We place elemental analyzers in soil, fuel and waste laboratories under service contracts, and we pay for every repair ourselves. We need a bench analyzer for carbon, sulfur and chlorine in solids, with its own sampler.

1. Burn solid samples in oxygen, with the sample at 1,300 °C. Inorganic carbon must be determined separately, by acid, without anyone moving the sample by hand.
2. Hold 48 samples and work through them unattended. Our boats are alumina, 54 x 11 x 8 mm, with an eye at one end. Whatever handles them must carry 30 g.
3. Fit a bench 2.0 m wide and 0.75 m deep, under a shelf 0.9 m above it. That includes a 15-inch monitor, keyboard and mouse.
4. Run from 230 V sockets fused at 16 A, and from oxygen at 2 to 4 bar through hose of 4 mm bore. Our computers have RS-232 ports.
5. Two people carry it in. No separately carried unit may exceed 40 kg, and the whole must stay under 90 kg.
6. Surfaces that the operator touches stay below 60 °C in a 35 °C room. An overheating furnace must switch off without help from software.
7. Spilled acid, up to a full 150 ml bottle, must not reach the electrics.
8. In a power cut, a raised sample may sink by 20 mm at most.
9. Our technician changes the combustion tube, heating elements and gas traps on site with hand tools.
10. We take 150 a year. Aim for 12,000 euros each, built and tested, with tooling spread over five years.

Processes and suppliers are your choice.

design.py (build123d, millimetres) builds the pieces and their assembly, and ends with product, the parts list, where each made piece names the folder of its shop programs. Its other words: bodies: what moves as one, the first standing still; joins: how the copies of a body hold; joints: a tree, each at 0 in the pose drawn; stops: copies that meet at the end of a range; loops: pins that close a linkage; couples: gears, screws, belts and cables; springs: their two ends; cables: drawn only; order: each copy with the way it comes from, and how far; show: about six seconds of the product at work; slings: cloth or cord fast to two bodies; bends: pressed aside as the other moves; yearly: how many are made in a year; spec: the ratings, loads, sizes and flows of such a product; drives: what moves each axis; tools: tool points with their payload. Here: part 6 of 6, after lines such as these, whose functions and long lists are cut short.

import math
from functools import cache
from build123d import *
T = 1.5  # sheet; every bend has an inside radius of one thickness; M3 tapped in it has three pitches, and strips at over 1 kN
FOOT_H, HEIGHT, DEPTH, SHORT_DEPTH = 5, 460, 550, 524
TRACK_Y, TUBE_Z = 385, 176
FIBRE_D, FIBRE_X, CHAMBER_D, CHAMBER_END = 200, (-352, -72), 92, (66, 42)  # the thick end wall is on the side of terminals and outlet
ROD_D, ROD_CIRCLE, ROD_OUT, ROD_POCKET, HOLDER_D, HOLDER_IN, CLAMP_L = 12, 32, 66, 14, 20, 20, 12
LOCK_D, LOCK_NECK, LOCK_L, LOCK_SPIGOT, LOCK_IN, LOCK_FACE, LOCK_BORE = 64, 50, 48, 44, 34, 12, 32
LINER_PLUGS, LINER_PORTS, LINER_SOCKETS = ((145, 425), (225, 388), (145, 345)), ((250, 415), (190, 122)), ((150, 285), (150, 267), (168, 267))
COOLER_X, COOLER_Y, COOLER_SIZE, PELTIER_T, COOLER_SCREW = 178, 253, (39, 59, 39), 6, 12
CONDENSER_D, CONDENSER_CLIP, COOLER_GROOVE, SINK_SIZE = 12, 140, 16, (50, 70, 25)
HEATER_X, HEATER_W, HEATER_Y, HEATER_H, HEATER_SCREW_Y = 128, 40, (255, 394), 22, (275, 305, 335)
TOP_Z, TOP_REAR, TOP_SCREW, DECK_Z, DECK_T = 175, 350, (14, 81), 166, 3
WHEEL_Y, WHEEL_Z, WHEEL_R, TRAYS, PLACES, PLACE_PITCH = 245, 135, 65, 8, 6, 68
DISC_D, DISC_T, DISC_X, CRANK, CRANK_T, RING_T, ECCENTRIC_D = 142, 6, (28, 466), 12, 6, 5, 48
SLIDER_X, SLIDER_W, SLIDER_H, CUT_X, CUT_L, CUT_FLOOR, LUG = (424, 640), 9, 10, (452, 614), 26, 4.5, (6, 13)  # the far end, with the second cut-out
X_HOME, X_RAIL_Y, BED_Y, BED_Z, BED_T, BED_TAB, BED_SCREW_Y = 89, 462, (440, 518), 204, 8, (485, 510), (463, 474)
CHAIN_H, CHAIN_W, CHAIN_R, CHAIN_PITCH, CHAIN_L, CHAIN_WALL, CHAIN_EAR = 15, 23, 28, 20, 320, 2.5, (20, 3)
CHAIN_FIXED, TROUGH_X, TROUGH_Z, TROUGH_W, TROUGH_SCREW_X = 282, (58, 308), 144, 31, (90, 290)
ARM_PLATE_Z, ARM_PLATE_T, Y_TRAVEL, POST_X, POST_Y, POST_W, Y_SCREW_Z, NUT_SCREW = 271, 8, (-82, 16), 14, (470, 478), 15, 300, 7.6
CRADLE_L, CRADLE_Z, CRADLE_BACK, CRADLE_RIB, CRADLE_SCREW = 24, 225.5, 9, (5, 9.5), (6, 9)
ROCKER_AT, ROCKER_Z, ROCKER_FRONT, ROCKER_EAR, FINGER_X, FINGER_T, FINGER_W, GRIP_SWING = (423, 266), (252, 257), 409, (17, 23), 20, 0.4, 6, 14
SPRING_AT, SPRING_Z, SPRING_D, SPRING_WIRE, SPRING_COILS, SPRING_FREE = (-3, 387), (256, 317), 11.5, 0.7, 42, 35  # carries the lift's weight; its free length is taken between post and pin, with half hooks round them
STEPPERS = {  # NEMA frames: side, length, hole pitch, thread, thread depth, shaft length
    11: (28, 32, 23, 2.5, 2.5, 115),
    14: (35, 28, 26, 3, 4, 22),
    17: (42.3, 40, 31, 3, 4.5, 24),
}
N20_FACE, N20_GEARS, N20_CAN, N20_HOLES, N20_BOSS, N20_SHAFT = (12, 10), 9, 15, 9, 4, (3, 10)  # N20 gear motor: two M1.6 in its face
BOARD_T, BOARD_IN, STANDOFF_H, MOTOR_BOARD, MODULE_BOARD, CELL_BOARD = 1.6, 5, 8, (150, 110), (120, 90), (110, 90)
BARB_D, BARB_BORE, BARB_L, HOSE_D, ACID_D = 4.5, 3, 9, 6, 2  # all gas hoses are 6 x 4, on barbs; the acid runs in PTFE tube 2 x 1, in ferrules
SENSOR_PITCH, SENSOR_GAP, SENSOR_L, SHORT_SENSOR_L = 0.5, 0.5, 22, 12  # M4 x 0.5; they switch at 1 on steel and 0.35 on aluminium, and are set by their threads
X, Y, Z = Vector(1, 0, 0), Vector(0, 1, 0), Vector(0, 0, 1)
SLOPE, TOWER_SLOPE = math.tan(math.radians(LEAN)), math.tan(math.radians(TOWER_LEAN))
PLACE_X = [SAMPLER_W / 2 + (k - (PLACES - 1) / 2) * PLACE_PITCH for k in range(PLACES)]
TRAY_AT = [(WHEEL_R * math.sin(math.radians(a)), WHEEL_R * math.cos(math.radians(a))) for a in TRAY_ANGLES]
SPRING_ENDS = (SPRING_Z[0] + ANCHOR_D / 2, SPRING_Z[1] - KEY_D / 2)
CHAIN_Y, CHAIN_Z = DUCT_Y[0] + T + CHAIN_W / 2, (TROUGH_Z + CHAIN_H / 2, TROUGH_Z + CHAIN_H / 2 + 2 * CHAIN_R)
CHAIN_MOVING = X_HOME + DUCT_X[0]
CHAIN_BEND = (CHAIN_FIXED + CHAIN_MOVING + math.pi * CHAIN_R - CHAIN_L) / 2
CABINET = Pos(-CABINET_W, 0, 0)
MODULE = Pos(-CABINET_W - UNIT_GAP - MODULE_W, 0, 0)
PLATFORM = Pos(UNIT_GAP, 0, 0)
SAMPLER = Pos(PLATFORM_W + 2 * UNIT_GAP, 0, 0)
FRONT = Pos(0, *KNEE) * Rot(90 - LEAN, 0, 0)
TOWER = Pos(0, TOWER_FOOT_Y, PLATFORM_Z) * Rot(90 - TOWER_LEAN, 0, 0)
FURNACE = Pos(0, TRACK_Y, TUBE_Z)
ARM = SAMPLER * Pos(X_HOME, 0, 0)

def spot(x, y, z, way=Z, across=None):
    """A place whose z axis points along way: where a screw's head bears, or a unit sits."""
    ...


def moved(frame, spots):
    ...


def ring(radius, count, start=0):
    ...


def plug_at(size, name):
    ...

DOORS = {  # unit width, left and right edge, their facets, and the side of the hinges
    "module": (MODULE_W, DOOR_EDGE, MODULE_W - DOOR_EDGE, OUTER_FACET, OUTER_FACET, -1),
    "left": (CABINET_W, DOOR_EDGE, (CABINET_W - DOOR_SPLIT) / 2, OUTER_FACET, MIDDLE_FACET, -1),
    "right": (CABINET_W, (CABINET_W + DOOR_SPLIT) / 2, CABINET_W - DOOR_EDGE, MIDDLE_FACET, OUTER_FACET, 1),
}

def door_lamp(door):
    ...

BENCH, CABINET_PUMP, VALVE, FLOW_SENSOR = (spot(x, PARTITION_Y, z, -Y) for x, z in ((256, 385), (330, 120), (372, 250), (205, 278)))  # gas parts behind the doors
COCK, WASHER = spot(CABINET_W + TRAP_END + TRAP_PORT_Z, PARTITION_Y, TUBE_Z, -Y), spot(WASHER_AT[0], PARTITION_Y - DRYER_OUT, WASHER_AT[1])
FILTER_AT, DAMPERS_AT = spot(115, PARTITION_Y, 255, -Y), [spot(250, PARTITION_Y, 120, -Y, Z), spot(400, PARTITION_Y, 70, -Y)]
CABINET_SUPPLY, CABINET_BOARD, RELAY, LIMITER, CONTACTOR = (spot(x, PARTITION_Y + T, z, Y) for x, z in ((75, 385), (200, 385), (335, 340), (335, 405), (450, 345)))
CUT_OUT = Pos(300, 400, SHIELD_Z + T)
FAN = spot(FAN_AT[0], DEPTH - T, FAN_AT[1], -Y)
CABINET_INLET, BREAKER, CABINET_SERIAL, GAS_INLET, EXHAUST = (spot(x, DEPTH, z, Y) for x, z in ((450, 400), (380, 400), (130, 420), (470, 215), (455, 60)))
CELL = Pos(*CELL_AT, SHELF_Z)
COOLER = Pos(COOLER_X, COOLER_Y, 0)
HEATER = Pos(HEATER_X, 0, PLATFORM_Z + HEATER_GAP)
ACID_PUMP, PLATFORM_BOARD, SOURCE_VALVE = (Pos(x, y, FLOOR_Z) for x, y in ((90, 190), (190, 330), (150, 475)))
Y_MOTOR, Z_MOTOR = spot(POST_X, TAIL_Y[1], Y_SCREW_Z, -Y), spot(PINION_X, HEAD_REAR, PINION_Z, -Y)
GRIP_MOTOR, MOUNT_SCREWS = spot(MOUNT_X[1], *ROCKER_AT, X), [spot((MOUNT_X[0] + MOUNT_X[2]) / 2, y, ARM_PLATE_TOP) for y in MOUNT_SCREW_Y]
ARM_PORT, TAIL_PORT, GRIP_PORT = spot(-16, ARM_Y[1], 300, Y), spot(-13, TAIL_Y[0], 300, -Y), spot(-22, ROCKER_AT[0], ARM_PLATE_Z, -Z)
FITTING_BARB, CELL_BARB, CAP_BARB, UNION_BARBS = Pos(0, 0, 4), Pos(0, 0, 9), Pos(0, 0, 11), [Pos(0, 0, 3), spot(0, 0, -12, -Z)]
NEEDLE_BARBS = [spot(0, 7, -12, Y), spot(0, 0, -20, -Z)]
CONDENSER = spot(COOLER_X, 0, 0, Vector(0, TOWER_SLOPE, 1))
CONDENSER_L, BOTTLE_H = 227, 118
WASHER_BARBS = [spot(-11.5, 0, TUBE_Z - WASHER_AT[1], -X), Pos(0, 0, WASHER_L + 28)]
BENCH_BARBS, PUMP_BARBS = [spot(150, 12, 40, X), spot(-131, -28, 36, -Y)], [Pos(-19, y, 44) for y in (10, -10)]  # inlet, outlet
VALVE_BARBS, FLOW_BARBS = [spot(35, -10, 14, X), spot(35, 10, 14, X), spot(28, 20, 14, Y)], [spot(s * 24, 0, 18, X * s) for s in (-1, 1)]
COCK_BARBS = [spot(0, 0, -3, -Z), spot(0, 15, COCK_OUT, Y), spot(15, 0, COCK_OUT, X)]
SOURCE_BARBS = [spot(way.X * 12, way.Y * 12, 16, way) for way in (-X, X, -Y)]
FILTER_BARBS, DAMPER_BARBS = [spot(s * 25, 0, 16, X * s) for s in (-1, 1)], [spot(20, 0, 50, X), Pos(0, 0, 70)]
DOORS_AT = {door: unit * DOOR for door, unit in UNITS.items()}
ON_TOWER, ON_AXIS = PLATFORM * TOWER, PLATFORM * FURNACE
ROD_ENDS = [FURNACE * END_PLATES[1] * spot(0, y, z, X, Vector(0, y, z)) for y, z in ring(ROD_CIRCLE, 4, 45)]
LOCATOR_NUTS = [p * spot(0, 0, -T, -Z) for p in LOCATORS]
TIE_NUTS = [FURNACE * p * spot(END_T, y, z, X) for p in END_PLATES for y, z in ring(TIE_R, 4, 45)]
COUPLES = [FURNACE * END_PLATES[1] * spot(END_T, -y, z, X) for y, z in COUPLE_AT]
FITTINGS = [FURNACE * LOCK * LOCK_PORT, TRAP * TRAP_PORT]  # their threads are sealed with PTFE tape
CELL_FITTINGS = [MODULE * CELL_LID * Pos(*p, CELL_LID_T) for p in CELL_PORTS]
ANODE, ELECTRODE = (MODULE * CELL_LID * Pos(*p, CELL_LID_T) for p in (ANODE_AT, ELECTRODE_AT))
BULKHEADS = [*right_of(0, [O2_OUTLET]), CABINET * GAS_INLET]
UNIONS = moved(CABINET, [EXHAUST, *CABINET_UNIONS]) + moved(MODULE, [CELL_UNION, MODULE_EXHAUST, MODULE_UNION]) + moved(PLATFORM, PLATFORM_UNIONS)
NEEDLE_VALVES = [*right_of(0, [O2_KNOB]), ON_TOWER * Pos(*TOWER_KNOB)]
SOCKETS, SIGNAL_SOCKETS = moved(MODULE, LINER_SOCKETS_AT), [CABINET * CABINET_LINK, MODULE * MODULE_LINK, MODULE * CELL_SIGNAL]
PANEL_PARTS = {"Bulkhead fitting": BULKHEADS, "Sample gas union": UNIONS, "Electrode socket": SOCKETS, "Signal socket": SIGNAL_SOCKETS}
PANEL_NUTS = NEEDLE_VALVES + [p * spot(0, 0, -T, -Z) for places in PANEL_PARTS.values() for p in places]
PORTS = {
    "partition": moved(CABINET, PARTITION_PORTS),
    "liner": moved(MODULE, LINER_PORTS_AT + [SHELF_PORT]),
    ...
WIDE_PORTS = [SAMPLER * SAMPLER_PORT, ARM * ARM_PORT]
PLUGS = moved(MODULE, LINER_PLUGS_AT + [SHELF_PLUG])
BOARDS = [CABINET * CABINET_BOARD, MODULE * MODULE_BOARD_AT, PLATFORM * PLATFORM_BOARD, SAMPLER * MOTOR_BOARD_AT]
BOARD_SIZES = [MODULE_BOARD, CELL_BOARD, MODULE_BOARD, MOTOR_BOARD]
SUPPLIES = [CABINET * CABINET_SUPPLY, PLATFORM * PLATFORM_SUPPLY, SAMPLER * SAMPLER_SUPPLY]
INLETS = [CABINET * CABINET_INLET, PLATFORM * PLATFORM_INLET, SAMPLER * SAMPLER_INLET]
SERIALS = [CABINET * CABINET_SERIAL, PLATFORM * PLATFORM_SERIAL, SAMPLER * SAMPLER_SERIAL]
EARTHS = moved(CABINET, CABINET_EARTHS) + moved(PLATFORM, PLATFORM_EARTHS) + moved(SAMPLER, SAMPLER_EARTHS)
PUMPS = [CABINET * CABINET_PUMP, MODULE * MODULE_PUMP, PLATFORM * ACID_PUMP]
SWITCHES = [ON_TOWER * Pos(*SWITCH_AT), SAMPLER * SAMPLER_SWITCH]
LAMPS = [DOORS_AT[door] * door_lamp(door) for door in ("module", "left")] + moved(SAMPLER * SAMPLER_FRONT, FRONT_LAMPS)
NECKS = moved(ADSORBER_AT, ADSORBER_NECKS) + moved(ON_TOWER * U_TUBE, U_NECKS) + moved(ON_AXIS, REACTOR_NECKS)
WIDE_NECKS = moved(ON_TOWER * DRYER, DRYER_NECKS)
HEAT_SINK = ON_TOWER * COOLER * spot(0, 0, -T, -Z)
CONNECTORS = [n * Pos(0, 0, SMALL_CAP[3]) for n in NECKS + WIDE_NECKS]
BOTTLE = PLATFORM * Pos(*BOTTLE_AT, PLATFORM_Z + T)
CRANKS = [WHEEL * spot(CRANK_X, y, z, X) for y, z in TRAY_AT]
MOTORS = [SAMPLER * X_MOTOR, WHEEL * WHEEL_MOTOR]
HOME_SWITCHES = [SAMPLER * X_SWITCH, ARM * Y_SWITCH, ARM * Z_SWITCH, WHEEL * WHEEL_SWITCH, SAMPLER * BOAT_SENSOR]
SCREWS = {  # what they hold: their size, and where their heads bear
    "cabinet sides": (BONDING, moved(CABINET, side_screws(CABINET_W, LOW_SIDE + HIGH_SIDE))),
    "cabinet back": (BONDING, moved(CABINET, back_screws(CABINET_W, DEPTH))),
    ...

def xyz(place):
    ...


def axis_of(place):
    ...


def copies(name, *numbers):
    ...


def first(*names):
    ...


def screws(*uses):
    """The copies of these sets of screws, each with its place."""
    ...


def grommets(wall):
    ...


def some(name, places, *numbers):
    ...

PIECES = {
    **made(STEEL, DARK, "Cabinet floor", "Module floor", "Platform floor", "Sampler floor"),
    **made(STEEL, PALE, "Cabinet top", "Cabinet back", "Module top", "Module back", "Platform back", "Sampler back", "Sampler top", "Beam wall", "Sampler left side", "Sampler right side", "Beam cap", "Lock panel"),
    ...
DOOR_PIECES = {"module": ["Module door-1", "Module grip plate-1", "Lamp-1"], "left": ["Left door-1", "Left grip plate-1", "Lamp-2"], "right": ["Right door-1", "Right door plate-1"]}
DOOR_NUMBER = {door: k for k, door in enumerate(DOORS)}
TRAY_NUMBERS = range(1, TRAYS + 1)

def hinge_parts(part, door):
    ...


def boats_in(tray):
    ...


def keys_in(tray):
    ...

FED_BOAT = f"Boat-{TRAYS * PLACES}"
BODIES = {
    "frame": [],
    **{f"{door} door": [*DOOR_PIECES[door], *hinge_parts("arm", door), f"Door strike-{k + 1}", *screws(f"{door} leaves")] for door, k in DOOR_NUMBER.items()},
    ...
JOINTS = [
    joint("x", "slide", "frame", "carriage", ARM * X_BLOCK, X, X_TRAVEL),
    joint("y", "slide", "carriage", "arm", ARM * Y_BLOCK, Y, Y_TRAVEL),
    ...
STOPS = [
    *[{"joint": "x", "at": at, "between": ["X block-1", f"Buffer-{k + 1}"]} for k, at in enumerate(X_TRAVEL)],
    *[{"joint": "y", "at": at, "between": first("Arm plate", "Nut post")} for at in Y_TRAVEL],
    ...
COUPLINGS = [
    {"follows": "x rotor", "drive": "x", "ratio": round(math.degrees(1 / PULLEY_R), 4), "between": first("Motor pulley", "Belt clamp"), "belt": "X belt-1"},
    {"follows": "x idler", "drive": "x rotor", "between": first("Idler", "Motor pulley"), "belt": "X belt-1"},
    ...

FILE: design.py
# Steppers are reckoned at a third of their holding torque, and at two thirds for the peak. The gripper has no switch: it runs
# at reduced voltage until it stalls, on the fingers or on its stop. Without power the lift hangs on its spring, within 8 of home.
DRIVES = [
    {"joint": "x", "by": first("Large stepper", "Large stepper shaft"), "rated": 22, "peak": 44, "speed": 150},
    {"joint": "y", "by": first("Y motor", "Lead screw"), "rated": 14, "peak": 28, "speed": 50},
    {"joint": "z", "by": first("Z motor", "Z motor shaft"), "rated": 5.5, "peak": 11, "speed": 50},
    {"joint": "grip", "by": first("Gripper motor", "Gripper motor shaft"), "rated": 0.06, "peak": 0.2, "speed": 150},
    {"joint": "carousel", "by": ["Large stepper-2", "Large stepper shaft-2"], "rated": 0.4, "peak": 0.8, "speed": 60},
]
GROMMET_WALLS = {"partition": "Partition", "liner": "Liner", "tower": "Tower front", "deck": "Platform deck", "splash": "Splash wall", "sampler": "Sampler floor"}
JOINS = [
    *[[pieces[1], pieces[0], "glue"] for pieces in DOOR_PIECES.values()],
    *[[f"Lamp-{k + 1}", f"{name}-1", "glue"] for k, name in enumerate(["Module door", "Left door"] + ["Sampler front"] * 3)],
    *[[f"Door magnet-{k + 1}", f"{name} frame-1", "glue"] for k, name in enumerate(("Module", "Cabinet", "Cabinet"))],
    *[[grommet, f"{name}-1", "snap"] for wall, name in GROMMET_WALLS.items() for grommet in grommets(wall)],
    *[[f"Strain relief-{k + 1}", f"{name}-1", "snap"] for k, name in enumerate(("Sampler back", "Arm cover"))],
    ["Wide grommet-1", "Tail plate-1", "snap"],
    ["Small grommet-1", "Arm plate-1", "snap"],
    *[[f"Hole plug-{k + 1}", f"{name}-1", "snap"] for k, name in enumerate(["Liner"] * len(LINER_PLUGS) + ["Shelf"])],
    ["Snap bushing-1", "Lock panel-1", "snap"],
    *[[f"Mains switch-{k + 1}", f"{name}-1", "snap"] for k, name in enumerate(("Tower front", "Sampler back"))],
    ["Circuit breaker-1", "Cabinet back-1", "snap"],
    *[[f"{a}-{k}", b.format(k), how] for k in (1, 2, 3, 4) for a, b, how in (("Rod clamp", "Heating rod-{}", "clamp"), ("Heating rod", "Rod holder-{}", "rests"), ("Rod holder", "Insulation-1", "press"))],
    *[[f"Clinch nut-{4 * k + n}", f"{name} floor-1", "press"] for k, name in enumerate(("Cabinet", "Module", "Platform", "Sampler")) for n in (1, 2, 3, 4)],
    *[[f"Valve knob-{k}", f"Needle valve-{k}", "press"] for k in (1, 2)],
    *[[f"{name} pad-1", f"{name} block-1", "glue"] for name in ("Heater", "Cooler")],
    *[[clip, "Wash bottle-1", "snap"] for clip in copies("Dryer clip", 3, 4)],
    ["Condenser clip-1", "Reactor-1", "snap"],
    *[[f"{name} clip strap-{k}", f"{name} clip-{k}", "snap"] for name in ("Trap", "Dryer") for k in (1, 2)],
    *[[clip, f"{tube}-1", "snap"] for name, tube in (("Adsorber", "Adsorber"), ("Trap", "Halogen trap"), ("Dryer", "Dryer")) for clip in copies(f"{name} clip", 1, 2)],
    *[[clip, "Reactor-1", "snap"] for clip in copies("Reactor clip", 1, 2)],
    *[[f"{pin}-{k}", f"{piece}-{k}", "press"] for k in TRAY_NUMBERS for pin, piece in (("Short tray pin", "Tray"), ("Crank pin", "Crank"))],
    *[[pin, f"Tray-{k}", "press"] for k in TRAY_NUMBERS for pin in keys_in(k)],
    *[[f"Dowel-{k + 1}", piece, "press"] for k, piece in enumerate(("X carriage-1", *copies("X end plate", 1, 2)))],
    ["Cross pin-1", "Head-1", "press"],
    *[[seal, "Combustion tube-1", "press"] for seal in copies("Tube seal", 1, 2)],  # the squeezed rings grip the tube, which grows 3 in the heat and has 4 to spare
    *[[f"Bearing outer ring-{k + 1}", f"{name} stand-1", "press"] for k, name in enumerate(("Eccentric", "Drive"))],
    *[[ring_, "Carousel shaft-1", "press"] for ring_ in copies("Bearing inner ring", 1, 2)],  # a transition fit, each ring against its shoulder
    *[[boat, f"Tray-{k}", "rests"] for k in TRAY_NUMBERS for boat in boats_in(k)],
    *[[f"Buffer-{k}", f"X end plate-{k}", "glue"] for k in (1, 2)],
    *[[f"{name} bellows-1", end, "glue"] for k, name in enumerate(("Short", "Long")) for end in (f"Beam cap-{k + 1}", "X carriage-1")],
    *[[f"{upper}-1", f"{lower}-1", "rests"] for upper, lower in (("Cell pot", "Cell socket"), ("Drip tray", "Platform deck"), ("Acid bottle", "Drip tray"), ("Mouse", "Cabinet top"))],
    *[[f"{upper}-1", f"{lower} top-1", "rests"] for upper in ("Monitor stand", "Keyboard") for lower in ("Cabinet", "Module")],
]


# ---- order of assembly
def put(names, way=None, travel=40):
    names = [n if n[0] == "@" or n.rsplit("-", 1)[-1].isdigit() else f"{n}-1" for n in ([names] if isinstance(names, str) else names)]
    return {"put": names, **({"from": xyz(way), "travel": travel} if way else {})}


def fit(places, travel=20):
    """Each along its own axis; those that come from one side go in together."""
    sides = {}
    for name, place in places.items():
        sides.setdefault(tuple(axis_of(place)), []).append(name)
    return [put(names, Vector(way), travel) for way, names in sides.items()]


def fasten(*uses):
    return [step for use in uses for step in fit(screws(use), float(SCREWS[use][0].split("x")[1]) + 2)]


def group(name, *steps):
    return {"group": name, "steps": list(steps)}


def with_nuts(name, *numbers):
    """Panel parts, each with its nut from behind."""
    before = len(NEEDLE_VALVES) + sum(len(PANEL_PARTS[kind]) for kind in list(PANEL_PARTS)[: list(PANEL_PARTS).index(name)])
    return fit(some(name, PANEL_PARTS[name], *numbers), 26) + fit(some("Panel nut", PANEL_NUTS, *[before + k for k in numbers]), 24)


def needle_steps(k):
    out = Plane(NEEDLE_VALVES[k - 1]).z_dir
    return [put(f"Needle valve-{k}", -out), put(f"Panel nut-{k}", out), put(f"Valve knob-{k}", out)]


def board_steps(k, name):
    return [put(copies("Standoff", *range(4 * k + 1, 4 * k + 5)), Plane(BOARDS[k]).z_dir, 10), put(name, Plane(BOARDS[k]).z_dir)]


def floor_steps(k, name):
    four = range(4 * k + 1, 4 * k + 5)
    return [put(name), put(copies("Clinch nut", *four), Z, 10), put(copies("Foot", *four), -Z, 16)]


def socket_steps(k, use):
    return [put(f"Mains inlet-{k - 1}" if k > 1 else "Furnace inlet", Y), *fasten(use), put(f"Serial socket-{k}", -Y), put(copies("Jack post", 2 * k - 1, 2 * k), Y, 10)]


def earth_steps(*numbers):
    return [*fasten(*[f"earth {k}" for k in numbers]), *fit(some("Earth lug", EARTHS, *numbers), 10), *fit(some("Earth nut", EARTHS, *numbers), 10)]


def capped(*numbers):
    return [step for k in numbers for step in fit({f"Small cap-{k}": NECKS[k - 1], f"Small cap connector-{k}": NECKS[k - 1]})]


OUT, TOWER_OUT = Plane(FRONT).z_dir, Plane(TOWER).z_dir


def door_group(door):
    shell, plate, *lamp = DOOR_PIECES[door]
    return group(f"{door} door", put(shell), put(plate, OUT), *[put(lamp, -OUT)] * len(lamp), put(f"Door strike-{DOOR_NUMBER[door] + 1}", -OUT, 10))


def hang(door):
    parts = zip(hinge_parts("body", door), hinge_parts("arm", door))
    return [put(f"Door magnet-{DOOR_NUMBER[door] + 1}", OUT), *[put(pair, X * -DOORS[door][5]) for pair in parts], *fasten(f"{door} hinges"), put(f"@{door} door", OUT), *fasten(f"{door} leaves")]


ORDER = [
    *[door_group(door) for door in DOORS],
    group("cabinet front", put("Cabinet frame"), *hang("left"), *hang("right")),
    group("module front", put("Module frame"), *hang("module")),
    group(
        "furnace",
        put("Furnace end-1"),
        put("Insulation", -X),
        put("Furnace shell", -X, 300),
        put("Furnace end-2", -X),
        put(copies("Tie rod", 1, 2, 3, 4), X, 310),
        *fit(some("Tie nut", TIE_NUTS)),
        *fit(some("Rod holder", ROD_ENDS), 30),
        put(copies("Heating rod", 1, 2, 3, 4), -X, 280),
        *fit(some("Rod clamp", ROD_ENDS)),
        *fit(some("Thermocouple", COUPLES), 150),
    ),
    group("dust trap", put("Dust trap"), put("Tube seal-2", X), put("Trap bracket", -X), *fasten("dust trap"), put("Hose fitting-2", -Y)),
    group("lock", put("Gas lock"), put("Tube seal-1", -X)),
    group("lock face", put("Lock face"), put("Reactor seal", X)),
    group(
        "lock wall",
        put("Lock panel"),
        put("@lock", X),
        *fasten("lock"),
        put("Hose fitting-1", Z),
        put("Snap bushing", X),
        *with_nuts("Bulkhead fitting", 1),
        *needle_steps(1),
        *earth_steps(4),
        *fasten("cabinet locator"),
        *fit(some("Locator nut", LOCATOR_NUTS, 1), 10),
    ),
    group(
        "partition",
        put("Partition"),
        *fit(grommets("partition")),
        put(["Infrared bench", "Valve block", "Selector cock", "Pump-1", "Particle filter", "Flow sensor", "Damper-1", "Damper-2", *copies("Dryer clip", 3, 4)], -Y),
        *fasten("gas units"),
        put(["Power supply-1", "Heater relay", "Temperature limiter", "Contactor", "Heat shield"], Y),
        put("Thermal cut-out", Z),
        *board_steps(0, "Control board-1"),
        *fasten("power units"),
    ),
    group(
        "cabinet back",
        put("Cabinet back"),
        put("Fan", -Y),
        *fasten("fan"),
        *socket_steps(1, "cabinet sockets"),
        put(["Circuit breaker", "Breaker rocker"], Y),
        *with_nuts("Bulkhead fitting", 2),
        *with_nuts("Sample gas union", 1, 2, 3, 4),
        *with_nuts("Signal socket", 1),
        *earth_steps(3),
    ),
    group(
        "cabinet",
        *floor_steps(0, "Cabinet floor"),
        *earth_steps(1, 2),
        put("@cabinet front", OUT),
        *fasten("cabinet frame foot"),
        put("@furnace", Z, 100),
        put("@dust trap", Z, 100),
        *fasten("furnace feet"),
        {"put": list(screws("trap feet")), "path": [[0, 0, 10], [0, -80, 0], [0, 0, HEIGHT]]},
        put("@partition", Z, 460),
        {"put": list(screws("partition feet")), "path": [[0, 0, 8], [0, -105, 0], [0, 0, HEIGHT]]},
        {"put": ["Wash bottle-1"], "path": [[0, -70, 0], [-200, 0, 0]]},
        put("Cabinet top", Z + Y * SLOPE),
        *fasten("cabinet top", "cabinet frame head"),
        put("Left panel-1", -X),
        put("@lock wall", X),
        *fasten("cabinet sides"),
        put("Combustion tube", X, 510),
        put("@lock face", X),
        *fasten("lock face"),
        put("@cabinet back", Y),
        *fasten("cabinet back"),
    ),
    group("cell lid", put("Cell lid"), put("Cell seal", -Z), put(["Cell fitting", "Dip tube", "Electrode", "Anode"], Z, 100)),
    group("cell", put("Cell pot"), put("@cell lid", Z, 100), put(copies("Thumb screw", 1, 2, 3), Z)),
    group("adsorber", put(["Adsorber", "Charcoal"]), *capped(1, 2)),
    group("shelf", put("Shelf"), put("Hole plug-4", -Y), put("Stirrer", -Z), put("Cell socket", Z), *fasten("stirrer")),
    group(
        "compartment",
        put("Liner"),
        *fit({**grommets("liner"), **some("Hole plug", PLUGS, 1, 2, 3)}),
        *with_nuts("Sample gas union", 5),
        *with_nuts("Electrode socket", 1, 2, 3),
        *with_nuts("Signal socket", 3),
        put(["@shelf"], -Y, 200),
        put(copies("Adsorber clip", 1, 2), -Y),
        *board_steps(1, "Coulometer board"),
        *fasten("liner"),
        put("@adsorber", -Y),
        put("@cell", Z),
    ),
    group("module back", put("Module back"), *with_nuts("Sample gas union", 6, 7), *with_nuts("Signal socket", 2)),
    group(
        "module",
        *floor_steps(1, "Module floor"),
        put("@module front", OUT),
        *fasten("module frame foot"),
        {"put": ["@compartment"], "path": [[0, 0, 15], [0, 80, 0], [0, 0, 450]]},
        {"put": list(screws("liner feet")), "path": [[0, 0, 8], [0, 60, 0], [0, 0, HEIGHT]]},
        put("Pump-2", Z),
        *fasten("module pump"),
        put("Module top", Z + Y * SLOPE),
        *fasten("liner head", "module frame head"),
        put("Left panel-2", -X),
        put("Module right panel", X),
        *fasten("module sides"),
        put("@module back", Y),
        *fasten("module back"),
    ),
    group("halogen trap", put(["Halogen trap", "Copper wool"]), *capped(3, 4)),
    group("reactor", put("Reactor"), *capped(5), put(["Acid cap", "Acid cap ferrule"], Z)),
    group("cooler", put("Cooler block"), put("Cooler pad", -TOWER_OUT)),
    group("splash wall", put("Splash wall"), *fit(grommets("splash"))),
    group("dryer", put(["Dryer", "Desiccant"]), *[put([f"Large cap-{k + 1}", f"Large cap connector-{k + 1}"], Plane(neck).z_dir) for k, neck in enumerate(WIDE_NECKS)]),
    group(
        "tower",
        put("Tower front"),
        *fit(grommets("tower")),
        put(["Mains switch", "Switch rocker"], TOWER_OUT),
        *needle_steps(2),
        *earth_steps(8),
        put([c for name in ("Trap", "Dryer", "Reactor") for c in copies(f"{name} clip", 1, 2)] + ["Condenser clip"], TOWER_OUT),
        *fasten("tower clips"),
        put("Peltier plate", TOWER_OUT),
        put("@reactor", TOWER_OUT),
        put("@cooler", TOWER_OUT),
        put("Heat sink", -TOWER_OUT),
        *fasten("cooler"),
        put(["@halogen trap"], TOWER_OUT),
        put(["@dryer"], TOWER_OUT),
        put([c for name in ("Trap", "Dryer") for c in copies(f"{name} clip strap", 1, 2)], TOWER_OUT),
    ),
    group("platform deck", put("Platform deck"), *fit(grommets("deck")), put(copies("Heater spacer", 1, 2, 3), Z), put("Heater block", Z), *fasten("heater"), put("Heater pad", Z), put("Cartridge heater", -Y, 60), *fasten("cartridge")),
    group("platform back", put("Platform back"), *with_nuts("Sample gas union", 8, 9), *socket_steps(2, "platform sockets"), put("Power supply-2", -Y), *fasten("platform supply"), *earth_steps(7)),
    group(
        "platform",
        *floor_steps(2, "Platform floor"),
        put(["Acid pump", "Source valve", "@splash wall"], Z),
        *earth_steps(5, 6),
        *board_steps(2, "Control board-2"),
        *fasten("platform floor"),
        put("Platform left side", -X),
        put("Platform right side", X),
        put("@platform deck", Z),
        put("@tower", Z),
        *fasten("platform sides"),
        put("@platform back", Y, 60),
        *fasten("platform back"),
        {"put": ["Heater guard-1"], "path": [[0, -36, 0], [0, 0, 400]]},
        *fasten("heater guard"),
    ),
    *[group(f"crank {k}", put(f"Crank-{k}"), put(f"Crank pin-{k}", -X)) for k in TRAY_NUMBERS],
    *[group(f"tray {k}", put(f"Tray-{k}"), put(keys_in(k), Z), put(f"Long tray pin-{k}", -X), *fasten(f"tray {k}"), put(f"Short tray pin-{k}", X)) for k in TRAY_NUMBERS],
    group("left disc", put("Carousel disc-1"), put("Flange hub-1", X), *fasten("left hub")),
    group("right disc", put("Carousel disc-2"), put("Flange hub-2", -X), *fasten("right hub", "index")),
    group(
        "carousel",
        put("Carousel shaft"),
        put("@left disc", -X),
        *[put(f"@tray {k}", X) for k in TRAY_NUMBERS],
        put("@right disc", X),
        *fasten("hubs"),
        *[put(f"@crank {k}", -X) for k in TRAY_NUMBERS],
        *fasten("cranks"),
        put("Levelling ring", -X),
        *[put([f"Bearing inner ring-{k}", f"Bearing outer ring-{k}"], way) for k, way in ((1, -X), (2, X))],
        put("Eccentric stand", -X),
        put("Drive stand", X),
        put("Index switch", X),
        put("Sensor nut-4", X),
        put(["Large stepper-2", "Large stepper shaft-2"], -X),
        *fasten("wheel motor"),
        put(["Motor pulley-2", "Carousel pulley"], X),
        *fasten("motor pulley", "wheel pulley"),
        {"put": ["Carousel belt-1"], "in_place": "wound"},
    ),
    group("lift", put(["Z rail", "Z block"]), put("Rack", X), *fasten("rack"), put("Lift foot", X), *fasten("lift foot", "z flag"), put("Lift stop", Z), *fasten("lift stop")),
    group("cradle", put("Blade"), put("Cradle", -Y), *fasten("cradle")),
    group("gripper", put("Motor bracket"), put(["Gripper motor", "Gripper motor shaft"], -X), *fasten("grip motor"), put("Rocker", X), *fasten("rocker"), put(copies("Finger", 1, 2), -Z), *fasten("fingers")),
    group("head", put("Head"), put("Home switch-3", Y), put("Sensor nut-3", -Y, 60), put(["Z motor", "Z motor shaft"], Y), *fasten("z motor")),
    group("y motor", put("Tail plate"), put("Wide grommet", -Y), put(["Y motor", "Lead screw", "Lead nut"], Y, 125), *fasten("y motor")),
    group("saddle", put(["Y rail", "Y block"]), put("Saddle", -Z), *fasten("y block"), put("Nut post", Z), *fasten("nut post"), put("Cable duct", Y), *fasten("duct")),
    group(
        "x axis",
        put("X bed"),
        put(["X rail", "X block"], Z),
        *fasten("x rail"),
        put(["Large stepper-1", "Large stepper shaft-1"], -Z),
        *fasten("x motor"),
        put(["Motor pulley-1", "Idler", "Idler axle"], Z),
        put("Home switch-1", -Z),
        put("Sensor nut-1", -Z),
        *fasten("x pulley"),
        {"put": ["X belt-1"], "in_place": "wound"},
        put("X carriage", Z),
        *fasten("x carriage"),
        put("Dowel-1", Z),
        {"put": ["Belt clamp-1"], "path": [[0, 3, 0], [45, 0, 0], [0, 0, 40]]},
        *fasten("belt clamp"),
        put("X end plate-1", -X),
        put("X end plate-2", X),
        *fasten("x ends"),
        put(copies("Buffer", 1, 2), Z),
        put("Dowel-2", -X),
        put("Dowel-3", X),
    ),
    group(
        "lid",
        put("Lid flap"),
        put("Lid handle", OUT),
        *fasten("lid handle"),
        *[put([f"Lid hinge post-{k}", f"Lid hinge leaf-{k}"], Z) for k in (1, 2)],
        *fasten("lid leaves"),
        put(copies("Lid nut", 1, 2), -Z, 10),
    ),
    group("sampler top", put("Sampler top"), put(["Left end block", "Right end block"], Z), *fasten("end blocks")),
    group("sampler front", put("Sampler front"), put(copies("Lamp", 3, 4, 5), -OUT)),
    group("beam wall", put("Beam wall"), put("Boat sensor", Y), put("Sensor nut-5", Y)),
    group("sampler back", put("Sampler back"), put("Strain relief-1", Y), put(["Mains switch-2", "Switch rocker-2"], Y), *socket_steps(3, "sampler sockets"), *earth_steps(11)),
    group("arm cover", put("Arm cover"), put("Strain relief-2", Y)),

    group(
        "sampler",
        *floor_steps(3, "Sampler floor"),
        *fit(grommets("sampler")),
        put("@sampler front", OUT),
        *fasten("sampler front"),
        put("Power supply-3", Z),
        *earth_steps(9, 10),
        *board_steps(3, "Motor board"),
        *fasten("sampler floor"),
        put("@carousel", Z),
        *fasten("stands"),
        *[{"put": boats_in(k), "path": [[0, 0, 10], [0, math.copysign(90, y), 0], [0, 0, 150]]} for k, (y, _) in enumerate(TRAY_AT, 1)],
        put("Sampler left side", -X),
        put("@x axis", X, 30),
        put("Sampler right side", X),
        *fasten("sampler sides", "sampler locator"),
        *fit(some("Locator nut", LOCATOR_NUTS, 2), 10),
        put("@beam wall", -Y, 30),
        put("Beam cap-1", -X),
        put("Beam cap-2", X),
        *fasten("beam caps"),
        put("@sampler back", Y),
        *fasten("sampler back"),
        put(["Short bellows", "Long bellows"], Z),
        put("@sampler top", Z, 60),
        *fasten("sampler top", "block ties"),
        put("Lid pane", Z),
        put("@lid", Z),
        *fasten("lid posts"),
        put("Deck", Z, 100),
        *fasten("deck"),
        put([*copies("Hook rail", 1, 2), *copies("Boat guide", 1, 2)], Z),
        *fasten("hook rails", "boat guides"),
        put("Hook", Z),
        put(["Sliding rod", FED_BOAT], Z),
        put("Cover block", Z),
        put("Hook cover", Z),
        *fasten("hook cover"),
        put("@saddle", Z),
        *fasten("saddle"),
        put("Chain trough", Y),
        *fasten("trough"),
        {"put": ["Energy chain-1"], "path": [[0, 2, 0], [0, 0, 14], [0, 40, 0]]},
        *fasten("chain foot", "chain head"),
        put("Arm plate", Z, 50),
        *fasten("y rail"),
        put("Small grommet", -Z, 12),
        put("Home switch-2", Z),
        put("Sensor nut-2", Z),
        put("@gripper", -Y, 80),
        *fasten("motor bracket"),
        put("@y motor", Y, 125),
        *fasten("tail plate", "lead nut"),
        put("@head", -Y),
        *fasten("head"),
        put("Pinion", -Y),
        *fasten("pinion"),
        put("@lift", -Y, 60),
        *fasten("z block"),
        put("Cross pin", X, 60),
        put("@cradle", -Y, 60),
        *fasten("blade"),
        put("Spring anchor", -Y),
        put("Lift spring", -Y),
        put("@arm cover", Z, 140),
        *fasten("arm cover"),
        put("Head plate", -Y),
        *fasten("head plate"),
    ),
    put("@cabinet"),
    put("@module", -X),
    put("@platform", X, 80),
    put("@sampler", X),
    put([*copies("Link strap", 1, 2), "Corner strap"], Y),
    *fasten("straps"),
    put("Drip tray", Z),
    put("Acid bottle", Z, 50),
    put("Bottle cap", Z),
    put(["Monitor", "Screen", "Monitor stand", "Keyboard", "Mouse"], Z),
]

# ---- Hoses and wiring. Each lead is one jacketed cable that holds all the cores of its load.
# 230 V, cabinet inlet, 16 A breaker: contactor, relay, four heating rods in series, 8.7 A; and the cabinet's supply. Thermocouple 1 controls the relay.
#   The limiter, which reads thermocouple 2, and the thermal cut-out lie in the lead of the contactor's coil, and drop it without the board.
# 230 V, platform and sampler: inlet with fuse, mains switch, supply.
# Earth: each inlet goes to its own stud on the floor. From a second stud, leads bond the three backs, the lock panel and the tower's front;
#   the other sides and tops are bonded by earthing screws, whose heads cut the paint and whose threads are bare.
# 24 V, 2.5 A, cabinet: limiter, the cock's heating jacket, and control board 1 (out 1 relay, out 2 contactor, out 3 fan, out 4 pump; valve block,
#   flow sensor, infrared bench, thermocouple, lamp). The board holds the detector's flow by pulsing the pump, and the oxygen's by the proportional valve.
#   Through it and a plugged link, the coulometer board in the module (stirrer and cooler, pump, electrode, anode, lamp). One pump runs at a time: 2.3 A in all.
# 24 V, 2.5 A, platform: control board 2 (out 1 Peltier plate and its fan, out 2 acid pump, out 3 source valve, out 4 cartridge heater; its sensor), 2.2 A.
# 24 V, 2.5 A, sampler: motor board; four chopper drivers (x and carousel 1 A a phase, y 0.67 A, z 0.8 A), a 12 V bridge for the gripper (0.2 A),
#   inputs for three home switches, the index switch and the boat sensor, three lamps; 1.5 A. There is no stop button and no brake: the mains switch cuts all drives.


def via(port, sign=1):
    """Through a port, from behind its panel to the front, or with -1 the other way."""
    return {"at": (port * Pos(0, 0, -T / 2)).position, "way": Plane(port).z_dir * sign}


def leaves(place, z=0):
    return {"at": (place * Pos(0, 0, z)).position, "way": Plane(place).z_dir}


def enters(place, z=0):
    return {"at": (place * Pos(0, 0, z)).position, "way": -Plane(place).z_dir}


def by(frame, *points, body="frame", shift=Vector()):
    return [{"at": (frame * Pos(*p)).position + shift, "body": body} for p in points]


def lead(d, *points, finish="black rubber"):
    at = [p["at"] for p in points]
    ways = [p.get("way") or ((at[min(k + 1, len(at) - 1)] - at[k]).normalized() + (at[k] - at[max(k - 1, 0)]).normalized() if 0 < k < len(at) - 1 else at[min(k + 1, len(at) - 1)] - at[max(k - 1, 0)]) for k, p in enumerate(points)]
    return {"d": d, "finish": finish, "through": [[p.get("body", "frame"), xyz(p["at"]), xyz(way.normalized())] for p, way in zip(points, ways)]}


def plug(k, name):
    return BOARDS[k] * Pos(0, 0, STANDOFF_H) * plug_at(BOARD_SIZES[k], name)


def inside(place, depth, x=0):
    return place * spot(x, 0, -depth, -Z)


def terminal(k, side):
    return SUPPLIES[k] * Pos(30 * side, 0, 38)


def hose(start, *points, finish="black rubber"):
    """From one barb to another, the last of the points; it is pushed over both."""
    *between, end = points
    return lead(HOSE_D, leaves(start, 1), leaves(start, BARB_L), *between, enters(end, BARB_L), enters(end, 1), finish=finish)


def tail(k, side):
    return ROD_ENDS[k] * spot(17, 4.5 * side, ROD_OUT - CLAMP_L / 2 - 2, X)


def lug(k):
    return EARTHS[k] * spot(15, 0, 1.15, X)


WALL, LINER, TOWER_PORT, DECK_PORT, SPLASH = (PORTS[name] for name in ("partition", "liner", "tower", "deck", "splash"))
GREY_LEAD, GREEN_LEAD, SLEEVE, CLEAR_HOSE = "grey plastic", "green plastic", "white fabric", "white plastic"
VALVES, CELLS, GUARD = CABINET * VALVE, CABINET * BENCH, CABINET * LIMITER
OUTER, INNER = ([p * barb for p in UNIONS + BULKHEADS] for barb in UNION_BARBS)  # before and behind the panel
CAPS, PUMP_PORTS, NEEDLES = [p * CAP_BARB for p in CONNECTORS], [moved(p, PUMP_BARBS) for p in PUMPS], [moved(p, NEEDLE_BARBS) for p in NEEDLE_VALVES]
VALVE_PORTS, BENCH_PORTS, COCK_PORTS, FILTER_PORTS, FLOW_PORTS, WASHER_PORTS = (moved(CABINET * p, ports) for p, ports in ((VALVE, VALVE_BARBS), (BENCH, BENCH_BARBS), (COCK, COCK_BARBS), (FILTER_AT, FILTER_BARBS), (FLOW_SENSOR, FLOW_BARBS), (WASHER, WASHER_BARBS)))
DAMPERS, SOURCE_PORTS = [moved(CABINET * p, DAMPER_BARBS) for p in DAMPERS_AT], moved(PLATFORM * SOURCE_VALVE, SOURCE_BARBS)

HOSES = [
    # oxygen: inlet, valve block, and by its proportional valve to the gas lock; by its solenoid valve and the needle valve to the reactor's open end
    hose(INNER[10], *by(CABINET, (484, 470, 225), (486, 331, 220)), via(WALL[0]), *by(CABINET, (470, 233, 222), (435, 237, 239)), VALVE_PORTS[0]),
    hose(VALVE_PORTS[1], *by(CABINET, (432, 238, 260), (468, 234, 260)), via(WALL[1], -1), *by(CABINET, (495, 330, 268), (504, 372, 250)), FITTINGS[0] * FITTING_BARB),
    hose(VALVE_PORTS[2], *by(CABINET, (425, 232, 316), (476, 219, 380)), via(WALL[2], -1), *by(CABINET, (495, 370, 410)), NEEDLES[0][0]),
    hose(NEEDLES[0][1], *by(CABINET, (447, 412, 365), (407, 410, 344), (423, 389, 310)), INNER[9]),
    hose(OUTER[9], *by(Pos(), (98, 376, 328), (188, 356, 331), (250, 344, 314), (276, 366, 280)), CAPS[4]),
    # furnace gas: from the dust trap through a short lagged PTFE hose into the heated cock
    hose(FITTINGS[1] * FITTING_BARB, COCK_PORTS[0], finish=SLEEVE),
    # for chlorine: still hot into the sulfuric acid; then dry to the cell's dip tube, adsorber, pump, exhaust
    hose(COCK_PORTS[2], WASHER_PORTS[0], finish=SLEEVE),
    hose(WASHER_PORTS[1], *by(CABINET, (111, 198, 230), (45, 190, 232)), via(WALL[8], -1), *by(CABINET, (18, 400, 235)), INNER[1]),
    hose(OUTER[1], *by(CABINET, (-1, 592, 215)), OUTER[6]),
    hose(INNER[6], *by(MODULE, (150, 400, 270)), INNER[4]),
    hose(OUTER[4], *by(MODULE, (66, 202, 300)), CELL_FITTINGS[0] * CELL_BARB),
    hose(CELL_FITTINGS[1] * CELL_BARB, *by(MODULE, (140, 185, 360), (212, 220, 438)), CAPS[1]),
    hose(CAPS[0], *by(MODULE, (235, 229, 114), (203, 228, 114)), via(LINER[1], -1), *by(MODULE, (190, 330, 122), (183, 380, 95)), PUMP_PORTS[1][0]),
    hose(PUMP_PORTS[1][1], *by(MODULE, (190, 425, 95), (228, 490, 112)), INNER[5]),
    # for carbon and sulfur: by the filter to the source valve
    hose(COCK_PORTS[1], *by(CABINET, (54, 229, 241)), FILTER_PORTS[0]),
    hose(FILTER_PORTS[1], *by(CABINET, (255, 240, 222), (345, 232, 180), (455, 218, 118)), via(WALL[9], -1), *by(CABINET, (490, 380, 106), (462, 480, 100)), INNER[2]),
    hose(OUTER[2], *by(PLATFORM, (-45, 592, 112), (22, 578, 152)), OUTER[7]),
    hose(INNER[7], *by(PLATFORM, (55, 470, 140), (95, 470, 45)), SOURCE_PORTS[0]),
    # inorganic carbon, carried in oxygen: condenser, source valve
    hose(ON_AXIS * CONDENSER * Pos(0, 0, CONDENSER_L), *by(ON_TOWER, (186, 353, 28), (156, 376, 21), (129, 354, 15), (138, 287, 24), (133, 175, 38), (129, 122, 30)), via(TOWER_PORT[0], -1), *by(PLATFORM, (157, 467, 170), (205, 475, 60)), SOURCE_PORTS[1]),
    # from the source valve: dryer, halogen trap, needle valve, infrared bench, flow sensor, damper, pump, damper, exhaust
    hose(SOURCE_PORTS[2], *by(PLATFORM, (151, 425, 46), (150, 446, 151), (151, 448, 222)), via(TOWER_PORT[2]), *by(ON_TOWER, (160, 115, 41), (180, 67, 62), (212, 58, 49)), CAPS[6]),
    hose(CAPS[7], *by(ON_TOWER, (212, 392, 40), (172, 404, 35), (130, 388, 30)), CAPS[3]),
    hose(CAPS[2], *by(ON_TOWER, (59, 389, 0)), via(TOWER_PORT[4], -1), *by(PLATFORM, (75, 485, 330), (220, 490, 280)), NEEDLES[1][1]),
    hose(NEEDLES[1][0], *by(ON_TOWER, (257, 215, -26), (256, 270, -32)), via(TOWER_PORT[1]), *by(ON_TOWER, (261, 310, 26), (263, 349, 20), (259, 393, -11), (274, 395, -40)), via(TOWER_PORT[5], -1), *by(PLATFORM, (237, 506, 417), (91, 467, 425)), INNER[8]),
    hose(OUTER[8], *by(PLATFORM, (28, 578, 424), (-10, 590, 421)), OUTER[3]),
    hose(INNER[3], via(WALL[3]), *by(CABINET, (458, 218, 412)), BENCH_PORTS[0]),
    hose(BENCH_PORTS[1], *by(CABINET, (135, 225, 305)), FLOW_PORTS[0]),
    hose(FLOW_PORTS[1], *by(CABINET, (271, 219, 256)), DAMPERS[0][0]),
    hose(DAMPERS[0][1], *by(CABINET, (292, 122, 129)), PUMP_PORTS[0][0]),
    hose(PUMP_PORTS[0][1], *by(CABINET, (350, 145, 92)), DAMPERS[1][1]),
    hose(DAMPERS[1][0], *by(CABINET, (470, 212, 70)), via(WALL[10], -1), *by(CABINET, (488, 380, 68), (464, 480, 62)), INNER[0]),
    # acid: bottle, pump, and over the deck to the reactor
    lead(ACID_D, leaves(BOTTLE, 4), leaves(BOTTLE, BOTTLE_H + 4), *by(PLATFORM, (92, 150, 250), (85, 200, 200), (66, 236, 145)), via(DECK_PORT[0], -1), enters(PUMP_PORTS[2][0], BARB_L), finish=CLEAR_HOSE),
    lead(ACID_D, leaves(PUMP_PORTS[2][1], BARB_L), via(DECK_PORT[1]), *by(PLATFORM, (85, 275, 135), (85, 345, 150), (90, 362, 228), (96, 375, 245)), enters(CONNECTORS[5], 15), enters(CONNECTORS[5], -33), finish=CLEAR_HOSE),
]

HEATING = [
    lead(7, leaves(inside(INLETS[0], 24)), *by(CABINET, (440, 490, 401), (410, 486, 401)), enters(inside(CABINET * BREAKER, 38, 14)), finish=GREY_LEAD),
    lead(7, leaves(inside(CABINET * BREAKER, 38)), *by(CABINET, (405, 420, 378)), enters(CABINET * CONTACTOR * Pos(12, 0, 56)), finish=GREY_LEAD),
    lead(5, leaves(inside(CABINET * BREAKER, 38, -14)), *by(CABINET, (325, 450, 420), (130, 400, 425), (50, 340, 390)), enters(terminal(0, -1)), finish=GREY_LEAD),
    lead(4, leaves(CABINET * CONTACTOR * Pos(-18, 0, 56)), *by(CABINET, (395, 335, 338)), enters(CABINET * RELAY * Pos(22, 12.7, 27)), finish=SLEEVE),
    lead(4, leaves(CABINET * RELAY * Pos(22, -12.7, 27)), *by(CABINET, (330, 420, 325), (140, 510, 312), (110, 522, 275), (104, 465, 240)), enters(tail(1, 1)), finish=SLEEVE),
    lead(4, leaves(tail(2, -1)), *by(CABINET, (104, 455, 130), (100, 520, 200), (105, 532, 295), (150, 500, 325), (400, 400, 345)), enters(CABINET * CONTACTOR * Pos(-4, 0, 56)), finish=SLEEVE),
    *[lead(3, leaves(tail(k, 1)), *by(FURNACE, (FIBRE_X[0] - ROD_OUT + 8, 76 * y, 76 * z)), enters(tail((k + 1) % 4, -1)), finish="aluminium") for k, y, z in ((0, 0, 1), (2, 0, -1), (3, -1, 0))],
    lead(3, leaves(COUPLES[0], 26), *by(CABINET, (110, 451, 183), (71, 471, 230), (32, 420, 285), (50, 380, 329), (200, 321, 435)), enters(plug(0, "sensor")), finish="orange plastic"),
    lead(3, leaves(COUPLES[1], 26), *by(CABINET, (103, 385, 221), (60, 380, 238), (32, 370, 288), (50, 365, 325), (290, 345, 420)), enters(GUARD * Pos(-20, -12, 45)), finish="orange plastic"),
]

EARTH_LEADS = [
    lead(3, leaves(inside(INLETS[0], 24, 9)), *by(CABINET, (478, 505, 380), (492, 520, 250), (478, 530, 40)), enters(lug(0)), finish=GREEN_LEAD),
    lead(3, leaves(lug(1)), *by(CABINET, (455, 519, 22), (425, 535, 75)), enters(lug(2)), finish=GREEN_LEAD),
    lead(3, leaves(lug(1)), *by(CABINET, (464, 513, 24), (498, 530, 83)), enters(lug(3)), finish=GREEN_LEAD),
    lead(3, leaves(inside(INLETS[1], 24, 9)), *by(PLATFORM, (82, 478, 40)), enters(lug(4)), finish=GREEN_LEAD),
    lead(3, leaves(lug(5)), *by(PLATFORM, (245, 492, 35)), enters(lug(6)), finish=GREEN_LEAD),
    lead(3, leaves(lug(5)), *by(PLATFORM, (235, 472, 40), (230, 445, 200)), enters(lug(7)), finish=GREEN_LEAD),
    lead(3, leaves(inside(INLETS[2], 24, 9)), *by(SAMPLER, (100, 478, 56), (170, 480, 52), (225, 488, 25)), enters(lug(8)), finish=GREEN_LEAD),
    lead(3, leaves(lug(9)), *by(SAMPLER, (428, 510, 22)), enters(lug(10)), finish=GREEN_LEAD),
]


def door_lead(door, k):
    """From inside the opening to the lamp, with a loop beside the lower hinge."""
    return [*by(DOORS_AT[door], (150, 108, -45), (95, 112, -42)), *by(DOORS_AT[door], (75, 110, 2), (130, 102, 3), (door_lamp(door).position.X - 14, 84, -2), body=f"{door} door"), {**enters(inside(LAMPS[k], 4)), "body": f"{door} door"}]


CONTROLS = [
    lead(4, leaves(terminal(0, 1)), *by(CABINET, (130, 317, 366)), enters(plug(0, "supply")), finish=GREY_LEAD),
    lead(3, leaves(terminal(0, 1) * Pos(0, -8, 0)), *by(CABINET, (200, 335, 405), (300, 330, 405)), enters(GUARD * Pos(-10, 0, 45))),
    lead(3, leaves(terminal(0, 1) * Pos(0, 8, 0)), *by(CABINET, (60, 320, 340)), via(WALL[6]), *by(CABINET, (12, 232, 280), (12, 232, 205)), enters(CABINET * COCK * spot(-15, 0, 20, -X))),
    lead(4, leaves(plug(0, "serial")), *by(CABINET, (160, 400, 380)), enters(inside(SERIALS[0], 10)), finish=GREY_LEAD),
    lead(3, leaves(plug(0, "out 1")), *by(CABINET, (250, 322, 345)), enters(CABINET * RELAY * Pos(-22, 0, 23))),
    lead(3, leaves(plug(0, "out 2")), *by(CABINET, (232, 345, 335), (262, 392, 304)), enters(CABINET * CUT_OUT * spot(-8, 0, 9, -X))),
    lead(3, leaves(CABINET * CUT_OUT * spot(8, 0, 9, X)), *by(CABINET, (342, 385, 330), (345, 345, 385)), enters(GUARD * Pos(10, 12, 45))),
    lead(3, leaves(GUARD * Pos(20, 0, 45)), *by(CABINET, (395, 330, 385)), enters(CABINET * CONTACTOR * Pos(-18, -17, 42))),
    lead(3, leaves(plug(0, "out 3")), *by(CABINET, (215, 440, 335)), enters(CABINET * FAN * Pos(-45, -45, 25))),
    lead(3, leaves(plug(0, "out 4")), *by(CABINET, (241, 311, 328)), via(WALL[11] * Pos(1.6, 0, 0)), *by(CABINET, (275, 222, 290), (335, 215, 180)), enters(PUMPS[0] * spot(20, 15, 17, Y))),
    lead(5, leaves(plug(0, "valves")), *by(CABINET, (258, 305, 385), (268, 292, 332)), via(WALL[5]), *by(CABINET, (295, 195, 298), (336, 176, 261)), enters(VALVES * Pos(-24, 0, 52)), finish=GREY_LEAD),
    lead(3, leaves(plug(0, "flow")), *by(CABINET, (230, 310, 385), (232, 300, 330)), via(WALL[11] * Pos(-1.6, 0, 0)), *by(CABINET, (218, 230, 324)), enters(CABINET * FLOW_SENSOR * spot(0, 12, 22, Y)), finish=GREY_LEAD),
    lead(4, leaves(plug(0, "detector")), *by(CABINET, (186, 305, 380), (181, 292, 330)), via(WALL[4]), *by(CABINET, (160, 225, 326)), enters(CELLS * spot(-118, -28, 24, -Y)), finish=GREY_LEAD),
    lead(2.5, leaves(plug(0, "lamp")), *by(CABINET, (141, 348, 377), (22, 310, 300)), via(WALL[7]), *by(CABINET, (69, 154, 208)), *door_lead("left", 1)),
    # the link to the module: 24 V and serial
    lead(5, leaves(plug(0, "through")), *by(CABINET, (60, 440, 415)), enters(inside(SIGNAL_SOCKETS[0], 12)), finish=GREY_LEAD),
    lead(5, leaves(SIGNAL_SOCKETS[0], 9), *by(CABINET, (-1, 592, 415)), enters(SIGNAL_SOCKETS[1], 9), finish=GREY_LEAD),
    lead(3, leaves(inside(SIGNAL_SOCKETS[1], 12, -1.6)), *by(MODULE, (130, 380, 200)), enters(plug(1, "supply")), finish=GREY_LEAD),
    lead(3, leaves(inside(SIGNAL_SOCKETS[1], 12, 1.6)), *by(MODULE, (140, 380, 195)), enters(plug(1, "serial")), finish=GREY_LEAD),
    lead(3, leaves(plug(1, "pump")), *by(MODULE, (135, 320, 125), (143, 392, 72)), enters(PUMPS[1] * Pos(20, 0, 32))),
    lead(3, leaves(plug(1, "stirrer")), *by(MODULE, (60, 300, 100)), via(LINER[2] * Pos(0, -1.6, 0)), *by(MODULE, (38, 195, 80)), enters(MODULE * CELL * spot(-35, 0, -18, -X))),
    lead(2.5, leaves(plug(1, "lamp")), *by(MODULE, (30, 310, 150)), via(LINER[2] * Pos(0, 1.6, 0)), *by(MODULE, (45, 180, 45), (150, 110, 16), (200, 78, 20), (200, 66, 50), (190, 72, 110)), *door_lead("module", 0)[1:]),
    # the cell: indicator, reference and cathode in one plugged lead, the anode in another; the two free sockets take a second cell's generator
    lead(4, leaves(plug(1, "electrode")), *by(MODULE, (72, 300, 246)), enters(inside(SIGNAL_SOCKETS[2], 12))),
    lead(3, leaves(plug(1, "anode")), *by(MODULE, (128, 310, 255)), enters(inside(SOCKETS[0], 12))),
    lead(3, leaves(plug(1, "spare cell") * Pos(-1.6, 0, 0)), *by(MODULE, (137, 295, 245)), enters(inside(SOCKETS[1], 12))),
    lead(3, leaves(plug(1, "spare cell") * Pos(1.6, 0, 0)), *by(MODULE, (150, 298, 243)), enters(inside(SOCKETS[2], 12))),
    lead(4, leaves(SIGNAL_SOCKETS[2], 9), *by(MODULE, (55, 195, 278), (78, 172, 282)), enters(ELECTRODE, 36)),
    lead(2, leaves(SOCKETS[0], 3), *by(MODULE, (135, 215, 278)), enters(ANODE, 20), finish="brown plastic"),
    # platform
    lead(5, leaves(inside(INLETS[1], 24)), *by(PLATFORM, (110, 470, 110), (265, 470, 200), (275, 500, 390)), enters(inside(SWITCHES[0], 12.5, 4)), finish=GREY_LEAD),
    lead(5, leaves(inside(SWITCHES[0], 12.5, -4)), *by(PLATFORM, (255, 490, 395), (215, 470, 290), (150, 455, 245)), enters(terminal(1, -1)), finish=GREY_LEAD),
    lead(4, leaves(terminal(1, 1)), *by(PLATFORM, (195, 450, 190), (175, 425, 90), (150, 375, 60)), enters(plug(2, "supply")), finish=GREY_LEAD),
    lead(4, leaves(plug(2, "serial")), *by(PLATFORM, (175, 400, 65)), enters(inside(SERIALS[1], 10)), finish=GREY_LEAD),
    lead(3, leaves(plug(2, "out 1") * Pos(-1.6, 0, 0)), *by(PLATFORM, (172, 416, 92), (116, 450, 220), (135, 460, 325)), via(TOWER_PORT[3]), *by(ON_TOWER, (141, 246, 13), (142, 268, 8)), enters(ON_TOWER * COOLER * spot(-COOLER_SIZE[0] / 2, 22, 3, -X))),
    lead(2.5, leaves(plug(2, "out 1") * Pos(1.6, 0, 0)), *by(PLATFORM, (185, 420, 85), (180, 445, 250)), enters(HEAT_SINK * spot(0, SINK_SIZE[0] / 2, SINK_SIZE[2] + 5, Y))),
    lead(3, leaves(plug(2, "out 2")), *by(PLATFORM, (175, 330, 78)), via(SPLASH[0]), *by(PLATFORM, (125, 205, 75)), enters(PUMPS[2] * Pos(20, 0, 32))),
    lead(3, leaves(plug(2, "out 3")), *by(PLATFORM, (205, 400, 80), (160, 465, 90)), enters(PLATFORM * SOURCE_VALVE, 54)),
    *[
        lead(3, leaves(plug(2, name)), *by(PLATFORM, (200, y, 72)), via(SPLASH[1] * Pos(v, 0, 0)), via(DECK_PORT[2] * Pos(v, 0, 0)), enters(PLATFORM * HEATER * spot(7.6, HEATER_Y[0] - 27, HEATER_H / 2 + 3 + v, X)))
        for name, y, v in (("out 4", 330, 1.6), ("sensor", 285, -1.6))
    ],
    # sampler
    lead(5, leaves(inside(INLETS[2], 24)), *by(SAMPLER, (87, 471, 67)), enters(inside(SWITCHES[1], 12.5, -4)), finish=GREY_LEAD),
    lead(5, leaves(inside(SWITCHES[1], 12.5, 4)), *by(SAMPLER, (122, 478, 72), (90, 445, 82)), enters(terminal(2, -1)), finish=GREY_LEAD),
    lead(4, leaves(terminal(2, 1)), *by(SAMPLER, (195, 460, 75)), enters(plug(3, "supply")), finish=GREY_LEAD),
    lead(4, leaves(plug(3, "serial")), *by(SAMPLER, (310, 484, 78), (95, 488, 96)), enters(inside(SERIALS[2], 10)), finish=GREY_LEAD),
    lead(4, leaves(plug(3, "x")), *by(SAMPLER, (300, 455, 90), (400, 470, 140)), enters(MOTORS[0] * spot(-STEPPERS[17][0] / 2, 0, -34, -X))),
    lead(4, leaves(plug(3, "carousel")), *by(SAMPLER, (360, 440, 60), (430, 340, 40)), enters(MOTORS[1] * spot(STEPPERS[17][0] / 2, 0, -34, X))),
    lead(3, leaves(plug(3, "x home")), *by(SAMPLER, (200, 420, 110), (45, 462, 145)), enters(inside(HOME_SWITCHES[0], SENSOR_L))),
    lead(3, leaves(plug(3, "boat")), *by(SAMPLER, (180, 430, 125), (88, 482, 164)), enters(inside(HOME_SWITCHES[4], SENSOR_L))),
    lead(2.5, leaves(plug(3, "index")), *by(SAMPLER, (420, 355, 70), (488, 322, 100), (495, 286, 105), (492.5, 271, 105)), enters(inside(HOME_SWITCHES[3], SHORT_SENSOR_L))),
    *[
        lead(2.5, leaves(plug(3, "lamps") * Pos(3 * (k - 1), 0, 0)), *by(SAMPLER, (200, 340, 40), (90, 180, 40), (70, 90, 100), shift=X * 3 * (k - 1)), via(PORTS["sampler"][0] * Pos(u, v, 0)), enters(LAMPS[k + 2] * spot(0, 0, -3.5, Vector(1 - k, 0, -0.3))))
        for k, (u, v) in enumerate(ring(1.8, 3, 150))
    ],
]


def in_chain(side, out):
    """Through the energy chain, so far to the side of its middle and outward from it."""
    r, middle = CHAIN_R + out, sum(CHAIN_Z) / 2
    bend = [(CHAIN_BEND - r * math.sin(a), middle - r * math.cos(a), Vector(-math.cos(a), 0, math.sin(a))) for a in (0, math.pi / 2, math.pi)]
    stations = [(CHAIN_FIXED + CHAIN_EAR[0], middle - r, -X), *bend, (CHAIN_MOVING + 4, middle + r, X)]
    return [{"at": (SAMPLER * Pos(x, CHAIN_Y + side, z)).position, "way": way, "body": "carriage" if k > 2 else "frame"} for k, (x, z, way) in enumerate(stations)]


def arm_lead(k, name, *last, d=3):
    """One of five leads that run through the energy chain, rise in the duct and enter the arm's tail."""
    u, v = ring(2.7, 5)[k]
    points = [
        leaves(plug(3, name)),
        via(WIDE_PORTS[0] * Pos(u, v, 0)),
        *in_chain(u, v),
        *by(ARM, (54, 537, 232), (52, 537, 265), body="carriage", shift=Vector(-v, u, 0)),
        *by(ARM, (49, 580, 293), (20, 640, 298), body="carriage", shift=Vector(-u, 0, v)),
        {**via(WIDE_PORTS[1] * Pos(u, -v, 0), -1), "body": "arm"},
        *by(ARM * Pos(TAIL_PORT.position), (0, 9, 0), (0, -3, 0), (0, -60, 0), body="arm", shift=Vector(u, 0, v)) * (name != "y"),
    ]
    return lead(d, *points, *[{**p, "body": "arm"} for p in last])


ARM_LEADS = [
    arm_lead(0, "y", enters(ARM * Y_MOTOR * spot(-STEPPERS[11][0] / 2, 0, -12, -X))),
    arm_lead(1, "z", enters(ARM * Z_MOTOR * spot(-12, 5, -STEPPERS[14][1], -Z))),
    arm_lead(2, "y home", enters(inside(HOME_SWITCHES[1], SENSOR_L))),
    arm_lead(3, "grip", *by(ARM, (-25.5, 450, 298)), via(ARM * GRIP_PORT * Pos(0, 0, -ARM_PLATE_T)), leaves(ARM * GRIP_PORT, -1), enters(ARM * GRIP_MOTOR * spot(0, -4, -N20_GEARS - N20_CAN, -Z)), d=2.5),
    arm_lead(4, "z home", *by(ARM, (-2, 460, 284)), enters(inside(HOME_SWITCHES[2], SENSOR_L))),
]
CABLES = HOSES + HEATING + EARTH_LEADS + CONTROLS + ARM_LEADS

DIP = DECK_Z + CUT_FLOOR + 1 + CRADLE_RIB[1] - CRADLE_Z  # the cradle's rib hovers 1 above the floor of a cut-out
UNDER = DECK_Z - CRADLE_Z
FEED, PLAY, HOP = (325, 565), (CUT_L - CRADLE_L) / 2, DIP + 12  # two strokes bring the boat into the hot zone
OVER_TRAY, BEHIND_BOAT = WHEEL_Y + TRAY_AT[0][0] - TRACK_Y, Y_TRAVEL[1] - 1


def stroke(cut, start, end):
    """The cradle drops into a cut-out of the rod, takes the rod from one feed to the other, and hops out."""
    x = CUT_X[cut] - X_HOME
    return [
        {"move": {"x": x - start}, "seconds": 0.3},
        {"move": {"z": DIP}, "seconds": 0.15},
        *[{"move": {"x": x - b - math.copysign(PLAY, b - a), "feed": -b}, "seconds": 0.6} for a, b in zip([start, *end], end)],
        {"move": {"z": HOP}, "seconds": 0.15},
    ]


product = {
    "name": "Combustion analyzer for solids with a 48-boat sampler",
    "yearly": 150,
    "pieces": PIECES,
    "bodies": BODIES,
    "joins": JOINS,
    "joints": JOINTS,
    "stops": STOPS,
    "loops": [{"between": [f"tray {k}", "levelling ring"], "at": xyz(CRANKS[k - 1] * Pos(0, -CRANK, -CRANK_T / 2)), "axis": xyz(X)} for k in TRAY_NUMBERS],
    "couples": COUPLINGS,
    "bends": [[finger, FED_BOAT] for finger in copies("Finger", 1, 2)],
    "slings": [[piece, "frame", "carriage"] for piece in first("Short bellows", "Long bellows", "Energy chain")],
    "springs": [{"copy": "Lift spring-1", **{end: [body, xyz(ARM * Pos(*SPRING_AT, z))] for end, body, z in zip(("from", "to"), ("lift", "arm"), SPRING_ENDS)}}],
    "drives": DRIVES,
    "tools": [{"on": "Cradle-1", "at": xyz(ARM * Pos(0, TRACK_Y, CRADLE_Z)), "payload_kg": 0.03}],
    "cables": CABLES,
    "order": ORDER,
    "show": [
        *stroke(0, 0, FEED[:1]),
        *stroke(1, FEED[0], FEED[::-1]),
        *stroke(0, FEED[0], [0]),
        {"move": {"z": 0}, "seconds": 0.2},
        {"move": {"x": PLACE_X[2] - X_HOME, "y": OVER_TRAY, "carousel": -2 * 360 / TRAYS}, "seconds": 0.7},
        {"move": {"x": PLACE_X[0] - X_HOME, "y": BEHIND_BOAT}, "seconds": 0.5},
        {"move": {"z": UNDER - 6}, "seconds": 0.3},
        {"move": {"y": 0}, "seconds": 0.15},
        {"move": {"z": UNDER}, "seconds": 0.15},
        {"move": {"z": 0, "boat": -UNDER}, "seconds": 0.4},
        {"move": {"grip": GRIP_SWING}, "seconds": 0.25},
    ],
    "spec": {
        "grams": 69000,
        "volts": 230,
        "watts": 2200,
        "flows": [{"of": "oxygen", "bar": 0.1, "in": xyz(FURNACE * Pos(LOCK_L + LOCK_FACE - 1, 0, 0)), "out": xyz(FITTINGS[1] * Pos(0, 0, 12)), "bore": 2}],  # the inlet stays open; the pump draws the gas through
        "hot": {**{f"Heating rod-{k}": 1500 for k in (1, 2, 3, 4)}, **dict.fromkeys(first("Cartridge heater", "Heater block", "Heater pad"), 80)},
    },
}
